We keep getting asked for a proper hand prayer wheel, the kind people hold upright and keep spinning while they recite, and the ones we buy in grind to a stop as soon as the hand rests. I'd like our own, about 20,000 a year, sold through temple shops and as a gift. It should turn from small wrist circles, 2 to 4 cm across, at 100 to 200 rpm, with nothing to wind or charge, free to go round either way. When the hand stops at 180 rpm it should run on for at least 10 seconds. People hold it for an hour at a time, so keep it under 220 g. It should look rich: raised ornament all round the drum, and lotus patterns on its ends.

Our printer already supplies the mantra roll: paper on a card core, 34 mm across, 26.5 mm long, 12 mm hole, 17 g. It has to turn with the drum, and owners must be able to take it out and put in their own without tools. The whole thing goes into our gift box, 180 x 60 x 60 mm inside. It's used indoors or outside on dry days, by warm, sweaty hands. It needn't survive rain.

It will get rough treatment. Children tug at anything that hangs or sticks out, so nothing should come off at 30 N. Somebody will hold the handle and lean on the drum: 100 N sideways at mid-height shouldn't bend or break anything. And 150 N pulling drum and handle apart mustn't separate them. We need it complete at about 12 dollars from the factory, so handwork on the ornament is out.

**Design reasoning**

## What the roll and the box leave

The roll sets the drum from inside and the box sets it from outside. A 34 mm roll, 0.4 mm of air and a 5.6 mm deep tapped boss for the drive's lug reach 23 mm radius, so the wall is 45.6 mm across before its relief. The covers are 50 mm across, so their rims stand 0.35 mm beyond the highest ornament and take the knocks when the wheel is laid down. Two 2 mm cover plates, the 26.5 mm roll and 0.5 mm of play give a drum 31 mm high.

| Load case | Taken as |
|---|---|
| Running | 100 to 200 rpm |
| Tug on anything that hangs | 30 N |
| Leaning on the drum, handle held | 100 N, 15.5 mm above the lower cover's face |
| Drum pulled off the handle | 150 N |

## Choices at the brief's limits

| Question | Chosen | Rejected, and why |
|---|---|---|
| What drives the drum | ball on a lace | Weight fixed in the rim: a third of the torque |
| What it runs on | two ball bearings | Plain bushes: stop in about 2 s |
| Shaft size | 4 mm | 3 mm: 890 MPa under the 100 N push |
| Drum shell | die-cast zinc | Cast brass: about 35 g more, some 225 g in all |
| Way in to the roll | screwed lid | Lid held by small screws: needs a tool |

## Turning it from the wrist

A weight lags behind the circling hand and pulls the drum round. At 180 rpm on a circle of 15 mm radius the hand's acceleration is 18.85² x 0.015 = 5.3 m/s². A 9.7 g weight fixed at 25 mm radius gives at most 0.0097 x 5.3 x 25 = 1.3 N·mm. On a lace, the ball swings out to about 76 mm and the same weight gives up to 3.9 N·mm. A rigid arm that long would not go into the box; a lace folds beside the handle.

The ball is 13 mm brass. The lace runs about 45 mm from the drum's lug to the ball's eye. At 180 rpm it stands about 70 degrees from plumb and pulls 0.0097 x 9.81 / cos 70° = 0.28 N. The 30 N tug therefore sizes the lug and eye, not the running load. Sideways, it puts 30 x 3.7 / 1.05 = 106 MPa into the lug's 2.2 mm neck; along the lace, it puts about 0.32 x 30 x 2.2 / 0.17 = 124 MPa into the eye's ring. Drawn brass yields near 300 MPa.

## Running on for ten seconds

The shell weighs about 130 g at about 20 mm radius of gyration, so its inertia is 130 x 20² = 52,000 g·mm². To coast 10 s from 180 rpm, total drag must average under 5.2e-5 x 18.85 / 10 = 0.1 N·mm. A plain thrust face under the 1.5 N drum gives 1.5 x 0.15 x 2.3 = 0.5 N·mm. That rules out bushes.

I use two shielded 684 bearings, 4 x 9 x 4 mm, lightly oiled because grease would drag. The lower one sits in a hub under the drum. This puts the bearings 35 mm apart between middles, against 27 mm if both sat within the covers. The lower outer ring is fixed and locates the drum both ways. The upper one floats in a through bore, so errors of length cannot preload the pair.

The finial clamps both inner rings and a 31 mm spacer against the shaft's collar. Collar and finial step are 5.2 mm across, inside the 5.6 mm inner rings, so they never touch the shields.

## A 4 mm shaft under a 100 N push

In the journal just above the collar the moment is 100 x 23.5 = 2,350 N·mm and the section modulus of 3.99 mm is 6.24 mm³, which gives 377 MPa. The 4.2 mm tail peaks a few millimetres into the wood, at about 2,800 / 7.27 = 385 MPa. Soft 304 stainless would bend; cold-drawn wire of 450 MPa yield holds. Stainless also needs no plating against sweat.

The 4.2 mm tail is glued into the handle over 30.7 mm of bare wood, or 405 mm². At a cautious 2 MPa that holds 810 N. A brass ferrule round the drilled neck resists splitting.

## Opening it by hand

The finial is a cap nut with weak thread locker, undone by the fingers. Then the top cover unscrews on a fine M43 x 0.75 thread. The upper bearing stays on the shaft, and the roll's 12 mm hole lifts over its 9 mm ring. The roll's core grips a boss on the bottom cover and so turns with the drum.

## Ornament that leaves the die

Chasing by hand is out at this price, so the relief is cast. The wall needs four slides, and they part between the crests of the medallions and flourishes. Flanks that face away from a slide's pull slope more. The covers' lotus grooves are 0.25 mm deep, with 20 degrees of draft.

| Piece | Material | Process at 20,000 a year | What it asks |
|---|---|---|---|
| Drum wall | zinc | die cast, seats bored, plated gold | relief drawn along each slide, drafted bore |
| Covers | zinc | die cast, fits turned in one chucking, plated antique brass | shallow grooves, stock on the fits |
| Hub, ferrule, finial | brass C360 | turned from bar, plated | shapes that bar tools reach |
| Lug, ball | brass C360 | turned and drilled, plated; lug also milled | thread relief; a flat on the ball |
| Ball eye | brass C260 | bent from wire | inside bends of at least one wire |
| Shaft | stainless steel 304 | cold headed, thread and knurl rolled, journal ground | no undercuts |
| Spacer | brass C360 | turned and drilled from bar | square ends |
| Handle | walnut | turned, drilled, oiled | grain along the axis, bare glue faces |

The bearings, the roll and the lace, a flat braided polyester cord of 2.4 x 1.2 mm, are bought. The hub is separate because the bearing is pressed into a 0.75 mm wall. Zinc creeps under lasting stress and would let go; brass keeps its grip, and its spigot is only bonded into the zinc.

## Putting it together

1. Solder the eye into the ball, then plate them.
2. Glue the ferrule and the shaft to the handle.
3. Bond the hub into the bottom cover and press in the lower bearing.
4. Bond on the wall and screw in the lug.
5. Slide this drum onto the shaft, then add spacer, roll and upper bearing.
6. Screw on the top cover, then the finial.
7. Tie the lace and melt its cut ends, which would fray.

## Check against the brief

| Target | Verdict |
|---|---|
| Box 180 x 60 x 60 mm | Met: 155.5 mm long, 53.2 mm from lug to opposite rim, ball beside the handle |
| Under 220 g | Met: about 190 g |
| Takes the printer's roll, which turns with the drum | Met at the stated sizes: 0.4 mm clear at the side, 0.5 mm at the end, core gripped by 0.1 to 0.4 mm; the printer must still give the roll's tolerances |
| Opened without tools | To be tested: finial, then lid, both turned by hand, but the thread locker must yield to fingers on a 12 mm finial |
| Free both ways | Met: no stop |
| Dry days, sweaty hands | Not shown: the shaft is stainless, but the plating on zinc and brass has yet to be specified and tested against sweat |
| Driven at 100 to 200 rpm by the wrist | To be tested |
| Runs on 10 s from 180 rpm | To be tested: bearing and air drag are not known |
| 30 N tug | To be tested: lug, eye and cord hold by sum, but the knots may slip |
| 100 N sideways | To be tested: the shaft holds at about 385 MPa, but pressure at the socket's mouth is about 7 MPa, near what walnut bears across the grain, and the tail's bending adds to it; a thicker tail must be worked out first |
| 150 N apart | Met: glue holds 810 N, and the finial's foot keeps the drum captive if a bond in the drum slips |
| Ornament all round and on both ends | Met |
| 12 dollars | Not costed; cast ornament, a headed shaft and stock bearings serve it, but castings, plating and assembly must be priced before release |

A child who tugs the ball off could choke on it, so the lace is braided polyester cord, though suede would look richer. Suede of 2.4 x 1.2 mm parts at roughly 15 MPa, or 43 N, and sooner at a knot. The braid holds about 290 N at a cautious 100 MPa, and half of that in a knot. A knot can still slip, so the wheel can't be released until the knots have been tested beyond 30 N.

Some weak spots stay open. A fall, a hard pull, or forcing the lid up under a finial that is still on can dent the bearing races, and the wheel would then grind. The bearings' static rating must be checked against the 150 N pull, and a larger size chosen if it falls short. The shields and lips keep out dust but not water.

design.py (build123d, millimetres) builds the pieces and their assembly, and ends with product, the parts list, where each made piece names the folder of its shop programs. Its other words: bodies: what moves as one, the first standing still; joins: how the copies of a body hold; joints: a tree, each at 0 in the pose drawn; holds_by: the pair that keeps a setting, or hand, or load; lifted: off the floor for this move; order: each copy with the way it comes from, and how far; show: about six seconds of the product at work; stands: false if it is held, hung or bolted down; slack: loose by nature, but captive; in_place: wound, tied or threaded where it sits; yearly: how many are made in a year; spec: the ratings, loads, sizes and flows of such a product.

FILE: design.py
"""Hand prayer wheel: an embossed drum on two ball bearings above a walnut handle, pulled round by a ball on a lace."""
from functools import cache
from math import acos, cos, degrees, radians, sin, sqrt, tan

from build123d import *


# Heights are measured along the shaft, from the bottom cover's face toward the finial.
DRUM_D, DRUM_H = 50, 31
RIM_H = 3
DRAFT = 2  # on the cast faces inside the drum
EDGE = 0.3  # chamfer of turned pieces

# Covers
PLATE_T, LIP_H, LIP_BORE, CAST_FILLET = 2, 6, 39.4, 0.6
BOSS_D, PILOT_D, BOSS_H = 12.4, 11.8, 6  # the bottom cover's boss grips the scroll's core, the top cover's only guides it
SEAT_D, SEAT_PLAY = 43, 0.03  # both covers are centred in the wall by H7/g6 fits
SEAT_PITCH, RELIEF_D, RELIEF_W = 0.75, 41.8, 1.5  # the top cover's thread is M43 x 0.75, 6H/6g
REGISTER_D, REGISTER_H = 44, 1.8  # the top cover's fit, behind its thread
GROOVE_W, GROOVE_DEPTH = 0.35, 0.25
GROOVE_DRAFT = 20
GROOVE_FLOOR = GROOVE_W - 2 * GROOVE_DEPTH * tan(radians(GROOVE_DRAFT))
PETALS, KEYS, RING_RADII = 8, 16, (10.1, 19.7)
KEY_R, KEY_STEP, KEY_COLUMNS = 20.5, 0.9, 9
KEY = [(1, 1), (0, 1), (0, 2), (2, 2), (2, 0), (-1, 0), (-1, 3), (3, 3), (3, 0), (7, 0), (7, 3), (4, 3), (4, 1), (6, 1), (6, 2), (5, 2)]  # column, row
# Grooves of one petal, as (across, outward); a side is drawn once and mirrored.
PETAL_SIDES = [[(3.2, 9.6), (4.3, 11.8), (4.7, 14), (4.2, 16.4), (2.4, 18.1), (0.8, 18.9), (0, 19.6)],
               [(0.4, 7.6), (1, 6.4), (0.8, 4.6)],
               [(0.4, 7.6), (1.5, 7.7), (2.2, 6.8), (2.2, 5.4)]]
PETAL_LINES = [[(-2.5, 9.8), (-3.2, 12), (-3.1, 14.6), (-2.1, 16.5), (0, 17.3), (2.1, 16.5), (3.1, 14.6), (3.2, 12), (2.5, 9.8)],
               [(-1.1, 17.1), (-0.7, 16), (-0.9, 14.8), (-0.5, 13.7), (0.4, 13.3), (1.1, 13.8)],
               [(0.3, 17.3), (0.8, 16.1), (0.4, 14.8), (0.6, 14.1), (1.1, 13.8)],
               [(-0.9, 15.1), (-1.6, 14.8), (-2.2, 15.4), (-2.1, 16.5)],
               [(0.6, 15.3), (1.5, 14.7), (2.3, 15.1), (2.5, 16)],
               [(1.6, 15.6), (1.6, 16.1), (2.1, 16.5)], [(-1.5, 15.6), (-1.7, 16), (-1.4, 16.4)],
               [(-1.6, 7.7), (-1.7, 9), (-1, 10)], [(1.6, 7.7), (1.7, 9), (1, 10)]]
# Grooves of the small petal between two large ones
BUD_SIDES = [[(2.3, 16.8), (2.1, 18), (0.9, 18.8), (0, 19.6)], [(0, 6.7), (0.5, 7.1), (0.8, 7.6)], [(0.8, 7.6), (0.3, 8), (0, 8.5)]]
BUD_LINES = [[(-1.7, 16), (-1.2, 17.1), (0, 17.6), (1.2, 17.1), (1.7, 16)], [(0, 17.6), (0.6, 16.9), (0.4, 16.2), (-0.2, 16.3)], [(0, 8.4), (0, 10.1)]]

WALL_H, WALL_R = DRUM_H - 2 * RIM_H, 22.8
WALL_BORE, SEAT_H, THREAD_H, RUNOUT_H = 41, 6.5, 6.8, 8.2
BAND_R, BORDER_Z, BORDER_W = 23.5, 9, 0.5  # the band under each bead row, and the plain wire along its inner edge
BEADS, BEAD_R, BEAD_Z, BEAD_W, BEAD_L = 108, 23.9, 10.4, 1.5, 2.2
SLIDES = {0: 40, 90: 50, 180: 40, 270: 50}  # pull of each die slide, and the angle that it forms to either side
PANELS = 6
WIRE_W, WIRE_H, FIGURE_W, FIGURE_HEIGHTS = 0.6, 0.4, 0.8, (1.3, 1.15, 1)
ROOT, FLANK = 0.1, 0.1  # depth of the relief's root in the wall, and the least slope of its flanks
MEDALLION_RADII, LOOPS, LOOP_R, LOOP_RING_R = (7.2, 3.3), 12, 0.9, 5.25
SWIRL_R, SWIRL_PITCH, SWIRL_TURN = 0.8, 1.2, 390
CURLS = [[(0.5, 4.9), (0.7, 6.9), (1.8, 7.9), (3.1, 7.4), (3.2, 6.1), (2.1, 5.5)],
         [(4.8, 4.7), (4.7, 6.5), (5.4, 7.8), (6.6, 8), (7.3, 7.1), (6.7, 6.2)]]
FIGURES = [[[(3.2, -3.6), (1.6, -1), (-0.9, 0.7), (-2.8, 0.1), (-3.4, -1.8), (-2.7, -3.4), (-1.6, -3.7)],
            [(-2, -3.8), (-0.6, -2.8), (-0.3, 0), (-0.1, 2.4), (1.4, 3.6), (2.9, 2.7), (3.1, 0.6)],
            [(-3.3, 2.8), (-1.9, 3.6), (-0.1, 2.6)]],
           [[(2.4, 4), (3.1, 2.2), (2.7, 0), (2.5, -2.2), (3.2, -4)],
            [(2.9, 1.2), (1.2, 2.9), (-0.9, 3.6)],
            [(-2.8, 3.9), (-2.7, 1.5), (-0.8, -0.5), (-0.5, -2.7), (-2.7, -3.9)]]]
PAD_D, PAD_R, LUG_BOSS_D, LUG_BOSS_R = 5.5, 23, 6, 17.4

# Bearings: standard size 684 ZZ, 4 x 9 x 4, shielded, and oiled in place of grease so that the drum coasts
BEARING_BORE, BEARING_D, BEARING_W = 4, 9, 4
INNER_RING_D, SHIELD_BORE, OUTER_RING_BORE, SHIELD_DEPTH = 5.6, 5.7, 7.4, 0.3
BEARING_PROUD = 1
BEARING_TIGHT, BEARING_FLOAT = 0.01, 0.01  # the lower outer ring is pressed into an N7 seat, the upper one floats in a G7 through bore
SHOULDER_D = 5.2  # the shaft's collar and the finial's step bear on the inner rings alone
PASSAGE_D = 6.5  # clears the spacer and the inner ring

# Hub
HUB_D, HUB_H = 10.5, 7
SPIGOT_D, SPIGOT_PLAY = 8.5, 0.02  # bonded, which leaves the zinc boss unstressed
HUB_LEAD, HUB_LEAD_ANGLE = 0.4, 20  # squares the bearing as it is pressed in

# Shaft and what it carries
COLLAR_H = 1.5
TAIL_D, TAIL_L, JOURNAL_D = 4.2, 32, 3.99  # the tail takes a rolled knurl for the glue
NUT_THREAD, NUT_PITCH, NECK_D = 3.5, 0.6, 3.05  # M3.5-6g, over which the bearings pass freely; the neck is its blank
NUT_GRIP, THREAD_L, LEAD_L, TIP_D = 7, 6, 0.9, 2.5  # a cone leads the bearings onto the journal
SPACER_D, SPACER_BORE = 5, 4.1
SCROLL_D, SCROLL_H, SCROLL_BORE, SCROLL_LEAD = 34, 26.5, 12, 0.8
LOWER_BEARING_Z, UPPER_BEARING_Z = -HUB_H - BEARING_PROUD, DRUM_H - BEARING_W
SPACER_H = UPPER_BEARING_Z - LOWER_BEARING_Z - BEARING_W
FERRULE_Z = LOWER_BEARING_Z - COLLAR_H
JOURNAL_L, SHAFT_L = DRUM_H - EDGE - LOWER_BEARING_Z, DRUM_H + NUT_GRIP - LOWER_BEARING_Z

# Finial: a foot, a vase and a lotus bud, as (radius, height) and the radius of the arc that leads there
FINIAL = [(6, 1.3, 0), (6, 2.5, 0), (5, 3.7, 0), (5, 4, 0), (6, 6.2, 3), (4.6, 9.2, 4), (2.5, 11, 0), (2.5, 12, 0), (3.8, 15, 4), (2.6, 17.8, 4), (0.8, 20.4, -9), (0, 21, 0.85)]
STEP_H = 1  # clamps the upper inner ring, and keeps the foot off the top cover
FINIAL_TAPPED, FINIAL_DRILLED = 9.5, 10.5  # the tap's lead of three pitches lies beyond the shaft's tip
MOUTH_D, MOUTH_H = 4.2, 1.5  # clears the shaft's cone and the run-out of its thread

# Ferrule and handle, drawn down from the ferrule's end face
FERRULE_D, FERRULE_H, FERRULE_EDGE = 13, 9, 0.9
FERRULE_BORE, FERRULE_END, FERRULE_HOLE, GLUE_GAP = 11, 1, 4.5, 0.1
TENON_D, TENON_L = FERRULE_BORE - GLUE_GAP, 7.7  # ends short of the ferrule's floor
TENON_Z = TENON_L - FERRULE_H
HANDLE = [(6.4, -9), (6.3, -16), (7.2, -28), (9, -53), (7.2, -87)]  # radius, height
HANDLE_L, HANDLE_END_R = 94, 6
SOCKET_D, SOCKET_L = 4.4, 34

# Lug
LUG_D, LUG_T, LUG_HOLE, LUG_Z = 5.4, 3, 3, 2.5
LUG_COLLAR_D = 4.4
LUG_THREAD, LUG_PITCH, LUG_L, LUG_RELIEF_D, LUG_RELIEF_W = 3, 0.5, 5.5, 2.2, 1.2  # M3-6g

# Ball and its eye
BALL_D, LINE_Z, LINE_W, LINE_DEPTH = 13, 2.8, 0.4, 0.2
BALL_FLAT_Z, STEM_HOLE, STEM_DEPTH = 6.3, 2.7, 5
EYE_WIRE, EYE_R, EYE_Z = 1.2, 2.2, 9.2
EYE_NECK_R, STEM_Y, STEM_L = 1.8, 0.7, 4  # both ends of the wire are soldered into the ball, so the ring can't open
EYE_NECK = degrees(acos((EYE_NECK_R + STEM_Y) / (EYE_R + EYE_NECK_R)))
EYE_SWEEP = 180 + 2 * EYE_NECK
STEM_Z = -(EYE_R + EYE_NECK_R) * sin(radians(EYE_NECK))

# Lace: its path from the lug to the ball, and how its two strands spread and twist along it
LACE_W, LACE_T, LACE_EDGE = 2.4, 1.2, 0.3
LACE_PATH = [(23, 15, 40), (27.6, 14.5, 35.6), (31, 13.7, 30.4), (34, 12.5, 24.3), (39, 10.5, 18.4)]
LACE_ROWS = [(0, 2.2, 0), (0.06, 2, 0), (0.15, 1.2, 0), (0.27, 0.7, 0), (0.4, 0.75, 0.2), (0.55, 1, 0.6), (0.7, 0.9, 0.9), (0.85, 0.9, 1), (0.95, 1.45, 1), (1, 1.6, 1)]  # place, spread, twist
LUG_LOOP, EYE_LOOP = 1.9, 1.8  # from the middle of each hole to the middle of the lace's turn
KNOT_AT, KNOT_D, KNOT_LEAN, END_KNOT_D, END_KNOT_AT = 0.25, 5.2, 20, 3.8, (-2.9, 0, 0.5)

COVER_TURN, LUG_TURN = -2, -48
BALL_AT, BALL_HEADING, BALL_LEAN = (53.5, 4.3, BALL_D / 2), 153, 50
WHEEL = Pos(0, 0, DRUM_D / 2) * Rot(-90, 0, 0)
WALL_PLACE = WHEEL * Pos(0, 0, DRUM_H / 2) * Rot(0, 0, LUG_TURN)
LUG_PLACE = WALL_PLACE * Pos(PAD_R, 0, 0) * Rot(0, 90, 0)
LUG_EYE = LUG_PLACE * Pos(0, 0, LUG_Z)
BALL_PLACE = Pos(BALL_AT) * Rot(0, 0, BALL_HEADING) * Rot(0, BALL_LEAN, 0)
EYE_PLACE = BALL_PLACE * Pos(0, 0, EYE_Z)

UP, DOWN = (Align.CENTER, Align.CENTER, Align.MIN), (Align.CENTER, Align.CENTER, Align.MAX)
SLOPE = tan(radians(DRAFT))


def polar(radius, angle):
    return Vector(radius * cos(radians(angle)), radius * sin(radians(angle)))


def rims(part, radius, *heights):
    """The round edges of that radius at those heights."""
    return part.edges().filter_by(GeomType.CIRCLE).filter_by(
        lambda e: abs(e.radius - radius) < 0.01 and any(abs(e.arc_center.Z - z) < 0.01 for z in heights))


def stroke(points, width):
    """A round-ended band along a smooth curve through the points."""
    path, count = Edge.make_spline([Vector(p) for p in points]), 2 * len(points)
    spots = [(path @ (k / count), path % (k / count) * width / 2) for k in range(count + 1)]
    left, right = ([p + way.rotate(Axis.Z, turn) for p, way in spots] for turn in (90, -90))
    return Face(Wire([Edge.make_spline(left), Edge.make_three_point_arc(left[-1], spots[-1][0] + spots[-1][1] / 2, right[-1]),
                      Edge.make_spline(right), Edge.make_three_point_arc(left[0], spots[0][0] - spots[0][1] / 2, right[0])]))


def fret(points, width):
    """A mitred band through the columns and rows of the key border."""
    steps = [(Vector(b) - Vector(a)).normalized() for a, b in zip(points, points[1:])]
    mitres = [steps[0], *(a + b for a, b in zip(steps, steps[1:])), steps[-1]]
    half, spots = width / KEY_STEP / 2, [Vector(p) for p in points]
    spots = [spots[0] - steps[0] * half, *spots[1:-1], spots[-1] + steps[-1] * half]
    left, right = ([p + m.rotate(Axis.Z, turn) * half for p, m in zip(spots, mitres)] for turn in (90, -90))
    corners = [polar(KEY_R + p.Y * KEY_STEP, -p.X * 360 / KEYS / KEY_COLUMNS) for p in left + right[::-1]]
    return Face(Wire([Edge.make_line(a, b) if abs(a.length - b.length) > 0.01 else Edge.make_three_point_arc(a, (a + b).normalized() * a.length, b)
                      for a, b in zip(corners, corners[1:] + corners[:1])]))


def grooves(band, lines):
    """The grooves along these lines, under z = 0. They narrow toward the floor, for draft."""
    with BuildPart() as cut:
        for line in lines:
            loft([band(line, GROOVE_W), Pos(0, 0, -GROOVE_DEPTH) * band(line, GROOVE_FLOOR)], ruled=True)
    return cut.part


def cover_pattern():
    """The grooves of a cover: key border, lotus and rosette."""
    with BuildPart() as rings:
        with BuildSketch(Plane.XZ):
            with Locations(*[(radius, 0) for radius in RING_RADII]):
                Polygon((-GROOVE_W / 2, 0), (-GROOVE_FLOOR / 2, -GROOVE_DEPTH), (GROOVE_FLOOR / 2, -GROOVE_DEPTH), (GROOVE_W / 2, 0), align=None)
        revolve(axis=Axis.Z)
    petal, bud = (grooves(stroke, sides + lines + [[(-x, y) for x, y in side] for side in sides])
                  for sides, lines in ((PETAL_SIDES, PETAL_LINES), (BUD_SIDES, BUD_LINES)))
    motifs = ((rings.part, 1, 0), (grooves(fret, [KEY]), KEYS, 0), (petal, PETALS, 0), (bud, PETALS, 180 / PETALS))
    return [Rot(0, 0, start + k * 360 / count) * solid for motif, count, start in motifs for solid in motif.solids() for k in range(count)]


@cache
def cover_plate():
    """What both covers share: a patterned plate with rim and lip, face down."""
    top, lip_r, flat_r, register_r = RIM_H + LIP_H, LIP_BORE / 2, (DRUM_D - RIM_H) / 2, (REGISTER_D - SEAT_PLAY) / 2
    with BuildPart() as plate:
        with BuildSketch(Plane.XZ) as half:
            with BuildLine():
                Polyline((flat_r, RIM_H), (register_r, RIM_H), (register_r, top), (lip_r, top), (lip_r - SLOPE * (top - PLATE_T), PLATE_T),
                         (0, PLATE_T), (0, 0), (flat_r, 0))
                ThreePointArc((flat_r, 0), (DRUM_D / 2, RIM_H / 2), (flat_r, RIM_H))
            make_face()
            fillet(half.vertices().filter_by(lambda v: v.X > 1 and abs(v.Y - PLATE_T) < 0.01), CAST_FILLET)
        revolve(axis=Axis.Z)
        add([Rot(180, 0, 0) * solid for solid in cover_pattern()], mode=Mode.SUBTRACT)
    return plate.part


def cover_body(boss_d):
    """The plate with its boss."""
    with BuildPart() as cover:
        add(cover_plate())
        with BuildSketch(Plane.XZ) as half:
            Polygon((0, PLATE_T / 2), (boss_d, PLATE_T / 2), (boss_d, PLATE_T), (boss_d / 2, PLATE_T),
                    (boss_d / 2 - SLOPE * (BOSS_H - PLATE_T), BOSS_H), (0, BOSS_H), align=None)
            fillet(half.vertices().sort_by_distance((boss_d / 2, PLATE_T))[0], CAST_FILLET)
        revolve(axis=Axis.Z)
    return cover.part


def lip_cut(diameter, start, relief_w=0):
    """The section that is turned off a cover's lip, from the height start to its chamfered end."""
    r, top = diameter / 2, RIM_H + LIP_H
    root = [(RELIEF_D / 2, start), (RELIEF_D / 2, start + relief_w), (r, start + relief_w)] if relief_w else [(r, start)]
    return [(r - EDGE, top), (r, top - EDGE), *root[::-1], (REGISTER_D / 2, start), (REGISTER_D / 2, top)]


def make_bottom_cover():
    with BuildPart() as cover:
        add(cover_body(BOSS_D))
        with BuildSketch(Plane.XZ):
            Polygon(*lip_cut(SEAT_D - SEAT_PLAY, RIM_H), align=None)
        revolve(axis=Axis.Z, mode=Mode.SUBTRACT)
        Hole(SPIGOT_D / 2)
    return cover.part


def make_top_cover():
    # Its face repeats the bottom cover's pattern
    seat_r = (BEARING_D + BEARING_FLOAT) / 2
    with BuildPart() as cover:
        add(cover_body(PILOT_D))
        with BuildSketch(Plane.XZ):
            Polygon(*lip_cut(SEAT_D, RIM_H + REGISTER_H, RELIEF_W), align=None)
        revolve(axis=Axis.Z, mode=Mode.SUBTRACT)
        with Locations((0, 0, BOSS_H)):
            CounterSinkHole(seat_r, seat_r + EDGE, counter_sink_angle=90)
    return cover.part


def ridge(points, panel, width=WIRE_W, height=WIRE_H, closed=False):
    """A raised line on the wall, on the panel at that angle. Flanks that look away from their slide's pull slope more, so that it leaves the die."""
    path, count = Edge.make_spline([Vector(p) for p in points], periodic=closed), 2 * len(points)
    bearing = panel + degrees((path @ 0).X / WALL_R)
    off_pull = next(a for pull, reach in SLIDES.items() if abs(a := (bearing - pull + 180) % 360 - 180) < reach) - bearing + panel

    def corner(k, side, depth):
        way = path % (k / count)
        across = way.rotate(Axis.Z, 90 * side)
        outward = across + way * (0 if closed else (k == count) - (k == 0))
        p = path @ (k / count) + across * width / 2
        lean = tan(radians(off_pull) + (path @ (k / count)).X / WALL_R)
        p += (outward * (FLANK + abs(lean) / 8) + Vector((lean + abs(lean) * max(-1, min(1, outward.X))) / 2, 0)) * depth
        return polar(WALL_R + height - depth, panel + degrees(p.X / WALL_R)) + Vector(0, 0, p.Y)

    rails = [Edge.make_spline([corner(k, side, depth) for k in range(count + 1 - closed)], periodic=closed, parameters=list(range(count + 1)))
             for side, depth in ((1, height + ROOT), (1, 0), (-1, 0), (-1, height + ROOT))]
    faces = [Face.make_surface_from_curves(a, b) for a, b in zip(rails, rails[1:] + rails[:1])]
    for end in () if closed else (0, 1):
        a, b, c, d = (rail @ end for rail in rails)
        faces.append(Face.make_surface_from_curves(Edge.make_line(a, d), Edge.make_line(b, c)))
    solid = Solid(Shell(faces))
    if solid.volume < 0:  # sewn inside out
        solid.wrapped.Reverse()
    return solid


def relief(panel):
    """The medallion of the panel with that number, and the flourish and curls that follow it."""
    angle, between = panel * 360 / PANELS, (panel + 0.5) * 360 / PANELS
    rings = [(Vector(), r) for r in MEDALLION_RADII] + [(polar(LOOP_RING_R, k * 360 / LOOPS), LOOP_R) for k in range(LOOPS)]
    ridges = [ridge([centre + polar(r, a) for a in range(0, 360, 45)], angle, closed=True) for centre, r in rings]
    if panel:  # the first medallion carries the lug in place of a swirl
        ridges.append(ridge([polar(SWIRL_R + SWIRL_PITCH * a / 360, a) for a in range(0, SWIRL_TURN + 1, 30)], angle))
    ridges += [ridge([(x * u, y * v) for u, v in curl], between) for curl in CURLS for x in (1, -1) for y in (1, -1)]
    return ridges + [ridge(line, between, FIGURE_W, height) for line, height in zip(FIGURES[panel % 2], FIGURE_HEIGHTS)]


def beads(pull, reach):
    """The beads of both rows that one die slide forms, each with its root drawn out along the pull."""
    with BuildPart() as bead:
        with BuildSketch(Plane.YZ):
            SlotOverall(BEAD_L, BEAD_W, rotation=90)
            split(bisect_by=Plane.YZ, keep=Keep.BOTTOM)
        revolve(axis=Axis.Z, revolution_arc=180)
        with BuildSketch(Plane.YZ):
            SlotOverall(BEAD_L, BEAD_W, rotation=90)
        extrude(amount=-BEAD_W)
    pitch = 360 / BEADS
    spots = [polar(BEAD_R, pull - reach + (k + 0.5) * pitch) for k in range(round(2 * reach / pitch))]
    return [Pos(p.X, p.Y, z) * Rot(0, 0, pull) * bead.part for p in spots for z in (-BEAD_Z, BEAD_Z)]


@cache
def wall_outside():
    """The wall, solid, with all that the slides form."""
    edge_z = BORDER_Z - BORDER_W / 2
    with BuildPart() as wall:
        with BuildSketch(Plane.XZ):
            with BuildLine():
                Polyline((BAND_R, edge_z + BORDER_W), (BAND_R, WALL_H / 2), (0, WALL_H / 2), (0, 0), (WALL_R, 0),
                         (WALL_R, edge_z - FLANK * (BAND_R - WALL_R)), (BAND_R, edge_z))
                ThreePointArc((BAND_R, edge_z), (BAND_R + BORDER_W / 2, BORDER_Z), (BAND_R, edge_z + BORDER_W))
            make_face()
            mirror(about=Plane.XZ)
        revolve(axis=Axis.Z)
        with BuildSketch(Plane.YZ):
            Circle(PAD_D / 2)
        extrude(amount=PAD_R)
        add([solid for panel in range(PANELS) for solid in relief(panel)])
        add([solid for slide in SLIDES.items() for solid in beads(*slide)])
    return wall.part


def wall_inside():
    """The room inside the wall as cast: drafted from the middle, less the boss for the lug."""
    with BuildPart() as room:
        Cone(WALL_BORE / 2, WALL_BORE / 2 + SLOPE * WALL_H / 2, WALL_H / 2, align=UP, rotation=(0, 0, 180))
        mirror(about=Plane.XY)
        with BuildSketch(Plane.YZ.offset(LUG_BOSS_R)):
            Circle(LUG_BOSS_D / 2)
        extrude(amount=WALL_R - LUG_BOSS_R, mode=Mode.SUBTRACT)
    return room.part


def make_wall():
    with BuildPart() as wall:
        add(wall_outside())
        add(wall_inside(), mode=Mode.SUBTRACT)
        with Locations(Pos(0, 0, -WALL_H / 2) * Rot(180, 0, 0)):
            CounterSinkHole(SEAT_D / 2, SEAT_D / 2 + EDGE, SEAT_H, 90)
        with Locations((0, 0, WALL_H / 2)):
            CounterBoreHole((SEAT_D - SEAT_PITCH) / 2, SEAT_D / 2, THREAD_H, RUNOUT_H)
            CounterSinkHole(REGISTER_D / 2, REGISTER_D / 2 + EDGE, REGISTER_H + EDGE, 90)
        with BuildSketch(Plane.YZ):
            Circle(LUG_THREAD / 2)
        extrude(amount=DRUM_D / 2, mode=Mode.SUBTRACT)
    return wall.part

def make_hub():
    spigot_r, seat_r = (SPIGOT_D - SPIGOT_PLAY) / 2, (BEARING_D - BEARING_TIGHT) / 2
    with BuildPart() as hub:
        Cylinder(HUB_D / 2, HUB_H, align=DOWN)
        Cylinder(spigot_r, BOSS_H, align=UP)
        Hole(PASSAGE_D / 2)
        with Locations((0, 0, -HUB_H)):
            Cylinder(seat_r, BEARING_W - BEARING_PROUD, align=UP, mode=Mode.SUBTRACT)
            Cone(seat_r + HUB_LEAD * tan(radians(HUB_LEAD_ANGLE)), seat_r, HUB_LEAD, align=UP, mode=Mode.SUBTRACT)
        chamfer(rims(hub, HUB_D / 2, -HUB_H) + rims(hub, spigot_r, BOSS_H), EDGE)
    return hub.part


def make_spacer():
    with BuildPart() as spacer:
        Cylinder(SPACER_D / 2, SPACER_H, align=UP)
        Hole(SPACER_BORE / 2)
    return spacer.part


def make_inner_ring():
    with BuildPart() as inner:
        Cylinder(INNER_RING_D / 2, BEARING_W, align=UP)
        Hole(BEARING_BORE / 2)
    return inner.part


def make_outer_ring():
    with BuildPart() as outer:
        Cylinder(BEARING_D / 2, BEARING_W, align=UP)
        Hole(SHIELD_BORE / 2)
        with Locations((0, 0, 0), (0, 0, BEARING_W)):
            Cylinder(OUTER_RING_BORE / 2, 2 * SHIELD_DEPTH, mode=Mode.SUBTRACT)
    return outer.part


def make_shaft():
    """Drawn from the collar's upper face."""
    with BuildPart() as shaft:
        Cylinder(TAIL_D / 2, COLLAR_H + TAIL_L, align=DOWN)
        Cylinder(SHOULDER_D / 2, COLLAR_H, align=DOWN)
        Cylinder(JOURNAL_D / 2, JOURNAL_L, align=UP)
        with Locations((0, 0, JOURNAL_L)):
            Cone(JOURNAL_D / 2, NECK_D / 2, LEAD_L, align=UP)
        Cylinder(NECK_D / 2, SHAFT_L, align=UP)
        with Locations((0, 0, SHAFT_L)):
            Cylinder(NUT_THREAD / 2, THREAD_L, align=DOWN)
        chamfer(rims(shaft, NUT_THREAD / 2, SHAFT_L), (NUT_THREAD - TIP_D) / 2)
        chamfer(rims(shaft, TAIL_D / 2, -COLLAR_H - TAIL_L), EDGE)
    return shaft.part


def make_finial():
    with BuildPart() as finial:
        with BuildSketch(Plane.XZ):
            with BuildLine():
                last = Polyline((0, FINIAL[-1][1]), (0, 0), (SHOULDER_D / 2, 0), (SHOULDER_D / 2, STEP_H), (FINIAL[0][0] - EDGE, STEP_H)) @ 1
                for r, z, arc in FINIAL:
                    last = (RadiusArc(last, (r, z), -arc) if arc else Line(last, (r, z))) @ 1
            make_face()
        revolve(axis=Axis.Z)
        with Locations(Rot(180, 0, 0)):
            CounterBoreHole((NUT_THREAD - NUT_PITCH) / 2, NUT_THREAD / 2, FINIAL_TAPPED, FINIAL_DRILLED)
            Hole(MOUTH_D / 2, MOUTH_H)
    return finial.part


def make_scroll():
    with BuildPart() as scroll:
        Cylinder(SCROLL_D / 2, SCROLL_H, align=UP)
        Hole(SCROLL_BORE / 2)
        chamfer(rims(scroll, SCROLL_BORE / 2, 0, SCROLL_H), SCROLL_LEAD)
    return scroll.part


def make_ferrule():
    with BuildPart() as ferrule:
        Cylinder(FERRULE_D / 2, FERRULE_H, align=DOWN)
        with Locations(Pos(0, 0, -FERRULE_H) * Rot(180, 0, 0)):
            CounterBoreHole(FERRULE_HOLE / 2, FERRULE_BORE / 2, FERRULE_H - FERRULE_END)
        fillet(rims(ferrule, FERRULE_D / 2, 0), FERRULE_EDGE)
        chamfer(rims(ferrule, FERRULE_BORE / 2, -FERRULE_H), EDGE)
    return ferrule.part


def make_handle():
    tenon_r = TENON_D / 2
    with BuildPart() as handle:
        with BuildSketch(Plane.XZ) as half:
            with BuildLine():
                Polyline((0, -HANDLE_L), (0, TENON_Z), (tenon_r - 2 * EDGE, TENON_Z), (tenon_r, TENON_Z - 2 * EDGE), (tenon_r, -FERRULE_H), HANDLE[0])
                arc = ThreePointArc(HANDLE[:3])
                for point in HANDLE[3:]:
                    arc = TangentArc(arc @ 1, point, tangent=arc % 1)
                end = IntersectingLine(arc @ 1, arc % 1, Edge.make_line((0, -HANDLE_L), (DRUM_D, -HANDLE_L)))
                Line(end @ 1, (0, -HANDLE_L))
            make_face()
            fillet(half.vertices().group_by(Axis.Y)[0].sort_by(Axis.X)[-1], HANDLE_END_R)
        revolve(axis=Axis.Z)
        with Locations((0, 0, TENON_Z)):
            Hole(SOCKET_D / 2, SOCKET_L)
    return handle.part


def make_lug():
    """Drawn from the collar's underside; the hole lies along X."""
    with BuildPart() as lug:
        with Locations((0, 0, LUG_Z)):
            Sphere(LUG_D / 2)
        Cylinder(LUG_COLLAR_D / 2, LUG_Z, align=UP)
        Cylinder(LUG_RELIEF_D / 2, LUG_L, align=DOWN)
        with Locations((0, 0, -LUG_RELIEF_W)):
            Cylinder(LUG_THREAD / 2, LUG_L - LUG_RELIEF_W, align=DOWN)
        chamfer(rims(lug, LUG_THREAD / 2, -LUG_L), EDGE)
        with Locations(*[(side * (LUG_T + LUG_D) / 2, 0, 0) for side in (1, -1)]):
            Box(LUG_D, 2 * LUG_D, LUG_D, align=UP, mode=Mode.SUBTRACT)
        with Locations(Plane.YZ * Pos(0, LUG_Z)):
            Hole(LUG_HOLE / 2)
        chamfer(rims(lug, LUG_HOLE / 2, LUG_Z), EDGE)  # spares the lace
    return lug.part


def make_ball():
    line_r = sqrt((BALL_D / 2) ** 2 - LINE_Z ** 2)
    with BuildPart() as ball:
        Sphere(BALL_D / 2)
        split(bisect_by=Plane.XY.offset(BALL_FLAT_Z), keep=Keep.BOTTOM)
        with BuildSketch(Plane.XZ):
            with Locations((line_r - LINE_DEPTH, LINE_Z), (line_r - LINE_DEPTH, -LINE_Z)):
                Rectangle(1, LINE_W, align=(Align.MIN, Align.CENTER))
        revolve(axis=Axis.Z, mode=Mode.SUBTRACT)
        with Locations((0, 0, BALL_FLAT_Z)):
            Hole(STEM_HOLE / 2, STEM_DEPTH)
    return ball.part


def make_ball_eye():
    """Drawn about the ring's middle; the hole lies along X."""
    with BuildPart() as eye:
        with BuildLine(Plane.YZ) as wire:
            Line((STEM_Y, STEM_Z - STEM_L), (STEM_Y, STEM_Z))
            CenterArc((STEM_Y + EYE_NECK_R, STEM_Z), EYE_NECK_R, 180, -EYE_NECK)
            CenterArc((0, 0), EYE_R, -EYE_NECK, EYE_SWEEP)
            CenterArc((-STEM_Y - EYE_NECK_R, STEM_Z), EYE_NECK_R, EYE_NECK, -EYE_NECK)
            Line((-STEM_Y, STEM_Z), (-STEM_Y, STEM_Z - STEM_L))
        with BuildSketch(Plane(origin=(0, STEM_Y, STEM_Z - STEM_L))):
            Circle(EYE_WIRE / 2)
        sweep(path=wire.wire())
    return eye.part


def make_lace():
    lug, eye = Plane(LUG_EYE), Plane(EYE_PLACE)
    path = Edge.make_spline([lug.origin + lug.y_dir * LUG_LOOP, *map(Vector, LACE_PATH), eye.origin + eye.z_dir * EYE_LOOP], [lug.y_dir, -eye.z_dir])

    def frame(place, twist):
        way, across = path % place, -lug.x_dir * (1 - twist) + eye.x_dir * twist
        return Plane(path @ place, across - way * across.dot(way), way)

    strip = RectangleRounded(LACE_T, LACE_W, LACE_EDGE).face()
    with BuildPart() as lace:
        for (place, spread, twist), side in ((LACE_ROWS[0], 1), (LACE_ROWS[-1], -1)):
            turn = frame(place, twist)
            revolve(turn * Pos(side * spread, 0) * strip, Axis(turn.origin, turn.y_dir), 180)
        for side in (1, -1):
            loft([frame(place, twist) * Pos(side * spread, 0) * strip for place, spread, twist in LACE_ROWS])
        for knot, diameter in ((frame(KNOT_AT, 0).location, KNOT_D), (EYE_PLACE * Pos(END_KNOT_AT), END_KNOT_D)):
            with BuildPart(mode=Mode.PRIVATE) as wrap:
                Cylinder(diameter / 2, LACE_W)
                fillet(wrap.edges().filter_by(GeomType.CIRCLE), LACE_T / 2)
            add([knot * Pos(0, 0, side * LACE_T) * Rot(KNOT_LEAN, 0, 0) * wrap.part for side in (1, -1)])
    return lace.part


if __name__ == "__main__":
    inner_ring, outer_ring = make_inner_ring(), make_outer_ring()
    bearings = [WHEEL * Pos(0, 0, z) for z in (LOWER_BEARING_Z, UPPER_BEARING_Z)]
    assembly = Compound(children=[
        WHEEL * Pos(0, 0, FERRULE_Z) * make_handle(),  # Handle-1
        WHEEL * Pos(0, 0, FERRULE_Z) * make_ferrule(),  # Ferrule-1
        WHEEL * Pos(0, 0, LOWER_BEARING_Z) * make_shaft(),  # Shaft-1
        *[place * inner_ring for place in bearings],  # Bearing inner ring
        *[place * outer_ring for place in bearings],  # Bearing outer ring
        WHEEL * Pos(0, 0, LOWER_BEARING_Z + BEARING_W) * make_spacer(),  # Spacer-1
        WHEEL * Pos(0, 0, DRUM_H) * make_finial(),  # Finial-1
        WHEEL * make_hub(),  # Hub-1
        WHEEL * Rot(0, 0, COVER_TURN) * make_bottom_cover(),  # Bottom cover-1
        WALL_PLACE * make_wall(),  # Drum wall-1
        WHEEL * Pos(0, 0, PLATE_T) * make_scroll(),  # Scroll-1
        WHEEL * Pos(0, 0, DRUM_H) * Rot(180, 0, 0) * make_top_cover(),  # Top cover-1
        LUG_PLACE * make_lug(),  # Lug-1
        Location() * make_lace(),  # Lace-1
        EYE_PLACE * make_ball_eye(),  # Ball eye-1
        BALL_PLACE * make_ball(),  # Ball-1
    ])

UPWARD, DOWNWARD, OUTWARD, EYE_WAY = (0, 1, 0), (0, -1, 0), Plane(LUG_PLACE).z_dir, Plane(BALL_PLACE).z_dir
BEARING = {"bought": "BEARING 684", "material": "bearing steel 100Cr6", "finish": "steel"}  # the shielded 684 ZZ, 4 wide


def thread(male, d, pitch, start, end):
    return [{"male": male, "d": d, "pitch": pitch, "from": start, "to": end}]


product = {
    "name": "Hand prayer wheel",
    "yearly": 20000,
    "pieces": {
        "Handle": {"folder": "handle", "material": "walnut", "finish": "walnut"},
        "Ferrule": {"folder": "ferrule", "material": "brass C360", "finish": "gold"},
        "Shaft": {"folder": "shaft", "material": "stainless steel 304", "finish": "stainless steel",
                  "threads": thread(True, NUT_THREAD, NUT_PITCH, (0, 0, SHAFT_L), (0, 0, SHAFT_L - THREAD_L))},
        "Bearing inner ring": BEARING,
        "Bearing outer ring": BEARING,
        "Spacer": {"folder": "spacer", "material": "brass C360", "finish": "brass"},
        "Finial": {"folder": "finial", "material": "brass C360", "finish": "gold",
                   "threads": thread(False, NUT_THREAD, NUT_PITCH, (0, 0, MOUTH_H), (0, 0, FINIAL_TAPPED))},
        "Hub": {"folder": "hub", "material": "brass C360", "finish": "gold"},
        "Bottom cover": {"folder": "bottom_cover", "material": "zinc", "finish": "antique brass"},
        "Drum wall": {"folder": "drum_wall", "material": "zinc", "finish": "gold",
                      "threads": thread(False, SEAT_D, SEAT_PITCH, (0, 0, WALL_H / 2 - REGISTER_H - EDGE), (0, 0, WALL_H / 2 - THREAD_H))
                      + thread(False, LUG_THREAD, LUG_PITCH, (PAD_R, 0, 0), (LUG_BOSS_R, 0, 0))},
        "Scroll": {"bought": "mantra scroll 34 x 26.5, paper wound on a card core", "material": "card", "finish": "cream paper", "grams": 17},
        "Top cover": {"folder": "top_cover", "material": "zinc", "finish": "antique brass",
                      "threads": thread(True, SEAT_D, SEAT_PITCH, (0, 0, RIM_H + LIP_H), (0, 0, RIM_H + REGISTER_H + RELIEF_W))},
        "Lug": {"folder": "lug", "material": "brass C360", "finish": "gold",
                "threads": thread(True, LUG_THREAD, LUG_PITCH, (0, 0, -LUG_L), (0, 0, -LUG_RELIEF_W))},
        "Lace": {"bought": "flat braided polyester cord 2.4 x 1.2, 180 long", "material": "polyester", "finish": "#9c4f43 fabric", "grams": 0.5},
        "Ball eye": {"folder": "ball_eye", "material": "brass C260", "finish": "gold"},
        "Ball": {"folder": "ball", "material": "brass C360", "finish": "gold"},
    },
    "bodies": {
        "handle": ["Handle-1", "Ferrule-1", "Shaft-1", "Bearing inner ring-1", "Bearing inner ring-2", "Spacer-1", "Finial-1"],
        "drum": ["Hub-1", "Bottom cover-1", "Drum wall-1", "Scroll-1", "Top cover-1", "Lug-1", "Bearing outer ring-1", "Bearing outer ring-2"],
        "weight": ["Lace-1", "Ball eye-1", "Ball-1"],
    },
    "joins": [
        ["Ferrule-1", "Handle-1", "glue"],  # epoxy on bare wood
        ["Shaft-1", "Handle-1", "glue"],  # epoxy on bare wood
        ["Hub-1", "Bottom cover-1", "glue"],  # retaining compound
        ["Bearing outer ring-1", "Hub-1", "press"],  # with retaining compound: this bearing locates the drum both ways
        ["Drum wall-1", "Bottom cover-1", "glue"],  # retaining compound
        ["Scroll-1", "Bottom cover-1", "press"],
        ["Lug-1", "Drum wall-1", "glue"],  # screwed in with thread locker
        ["Finial-1", "Shaft-1", "glue"],  # screwed on with a weak thread locker, which a hand undoes
        ["Ball eye-1", "Ball-1", "solder"],
        ["Lace-1", "Ball eye-1", "tie"],
    ],
    "joints": [
        # Nothing holds the drum at an angle: it runs free, and the wrist keeps it going through the ball
        {"name": "spin", "type": "hinge", "on": "handle", "moves": "drum", "at": WHEEL.position, "axis": UPWARD, "holds_by": "hand", "lifted": True},
        {"name": "swing", "type": "ball", "on": "drum", "moves": "weight", "at": LUG_EYE.position, "axis": DOWNWARD, "slack": True, "lifted": True},
    ],
    "order": [
        {"put": ["Handle-1"]},
        {"put": ["Ferrule-1"], "from": UPWARD, "travel": 15},
        {"put": ["Shaft-1"], "from": UPWARD, "travel": 40},
        {"group": "drum", "steps": [
            {"put": ["Bottom cover-1"]},
            {"put": ["Hub-1"], "from": DOWNWARD, "travel": 15},
            {"put": ["Bearing outer ring-1", "Bearing inner ring-1"], "from": DOWNWARD, "travel": 10},
            {"put": ["Drum wall-1"], "from": UPWARD, "travel": 15},
            {"put": ["Lug-1"], "from": OUTWARD, "travel": 12}]},
        {"put": ["@drum"], "from": UPWARD, "travel": 55},
        {"put": ["Spacer-1"], "from": UPWARD, "travel": 50},
        {"put": ["Scroll-1"], "from": UPWARD, "travel": 45},
        {"put": ["Bearing outer ring-2", "Bearing inner ring-2"], "from": UPWARD, "travel": 15},  # stays on the shaft when the lid comes off
        {"put": ["Top cover-1"], "from": UPWARD, "travel": 20},
        {"put": ["Finial-1"], "from": UPWARD, "travel": 12},
        {"group": "weight", "steps": [{"put": ["Ball-1"]}, {"put": ["Ball eye-1"], "from": EYE_WAY, "travel": 10}]},
        {"put": ["@weight"], "from": (0, 0, 1), "travel": 30},
        {"put": ["Lace-1"], "in_place": "tied"},
    ],
    "show": [
        {"move": {"spin": -180, "swing.turn": 40}, "seconds": 1.2},
        {"move": {"spin": -1620, "swing.turn": 60}, "seconds": 3.6, "steady": True},
        {"move": {"spin": -1800, "swing.turn": 0}, "seconds": 1.2},
    ],
    "stands": False,
    "spec": {"grams": 190, "loads": [{"on": "Lug-1", "newtons": 30, "way": OUTWARD, "at": LUG_EYE.position},
                                     {"on": "Ball-1", "newtons": 30, "way": -EYE_WAY, "at": BALL_AT},
                                     {"on": "Drum wall-1", "newtons": 100, "way": (0, 0, -1), "at": (0, DRUM_H / 2, DRUM_D / 2 + WALL_R)},
                                     {"on": "Shaft-1", "newtons": 150, "way": UPWARD, "at": WHEEL.position}]},
}
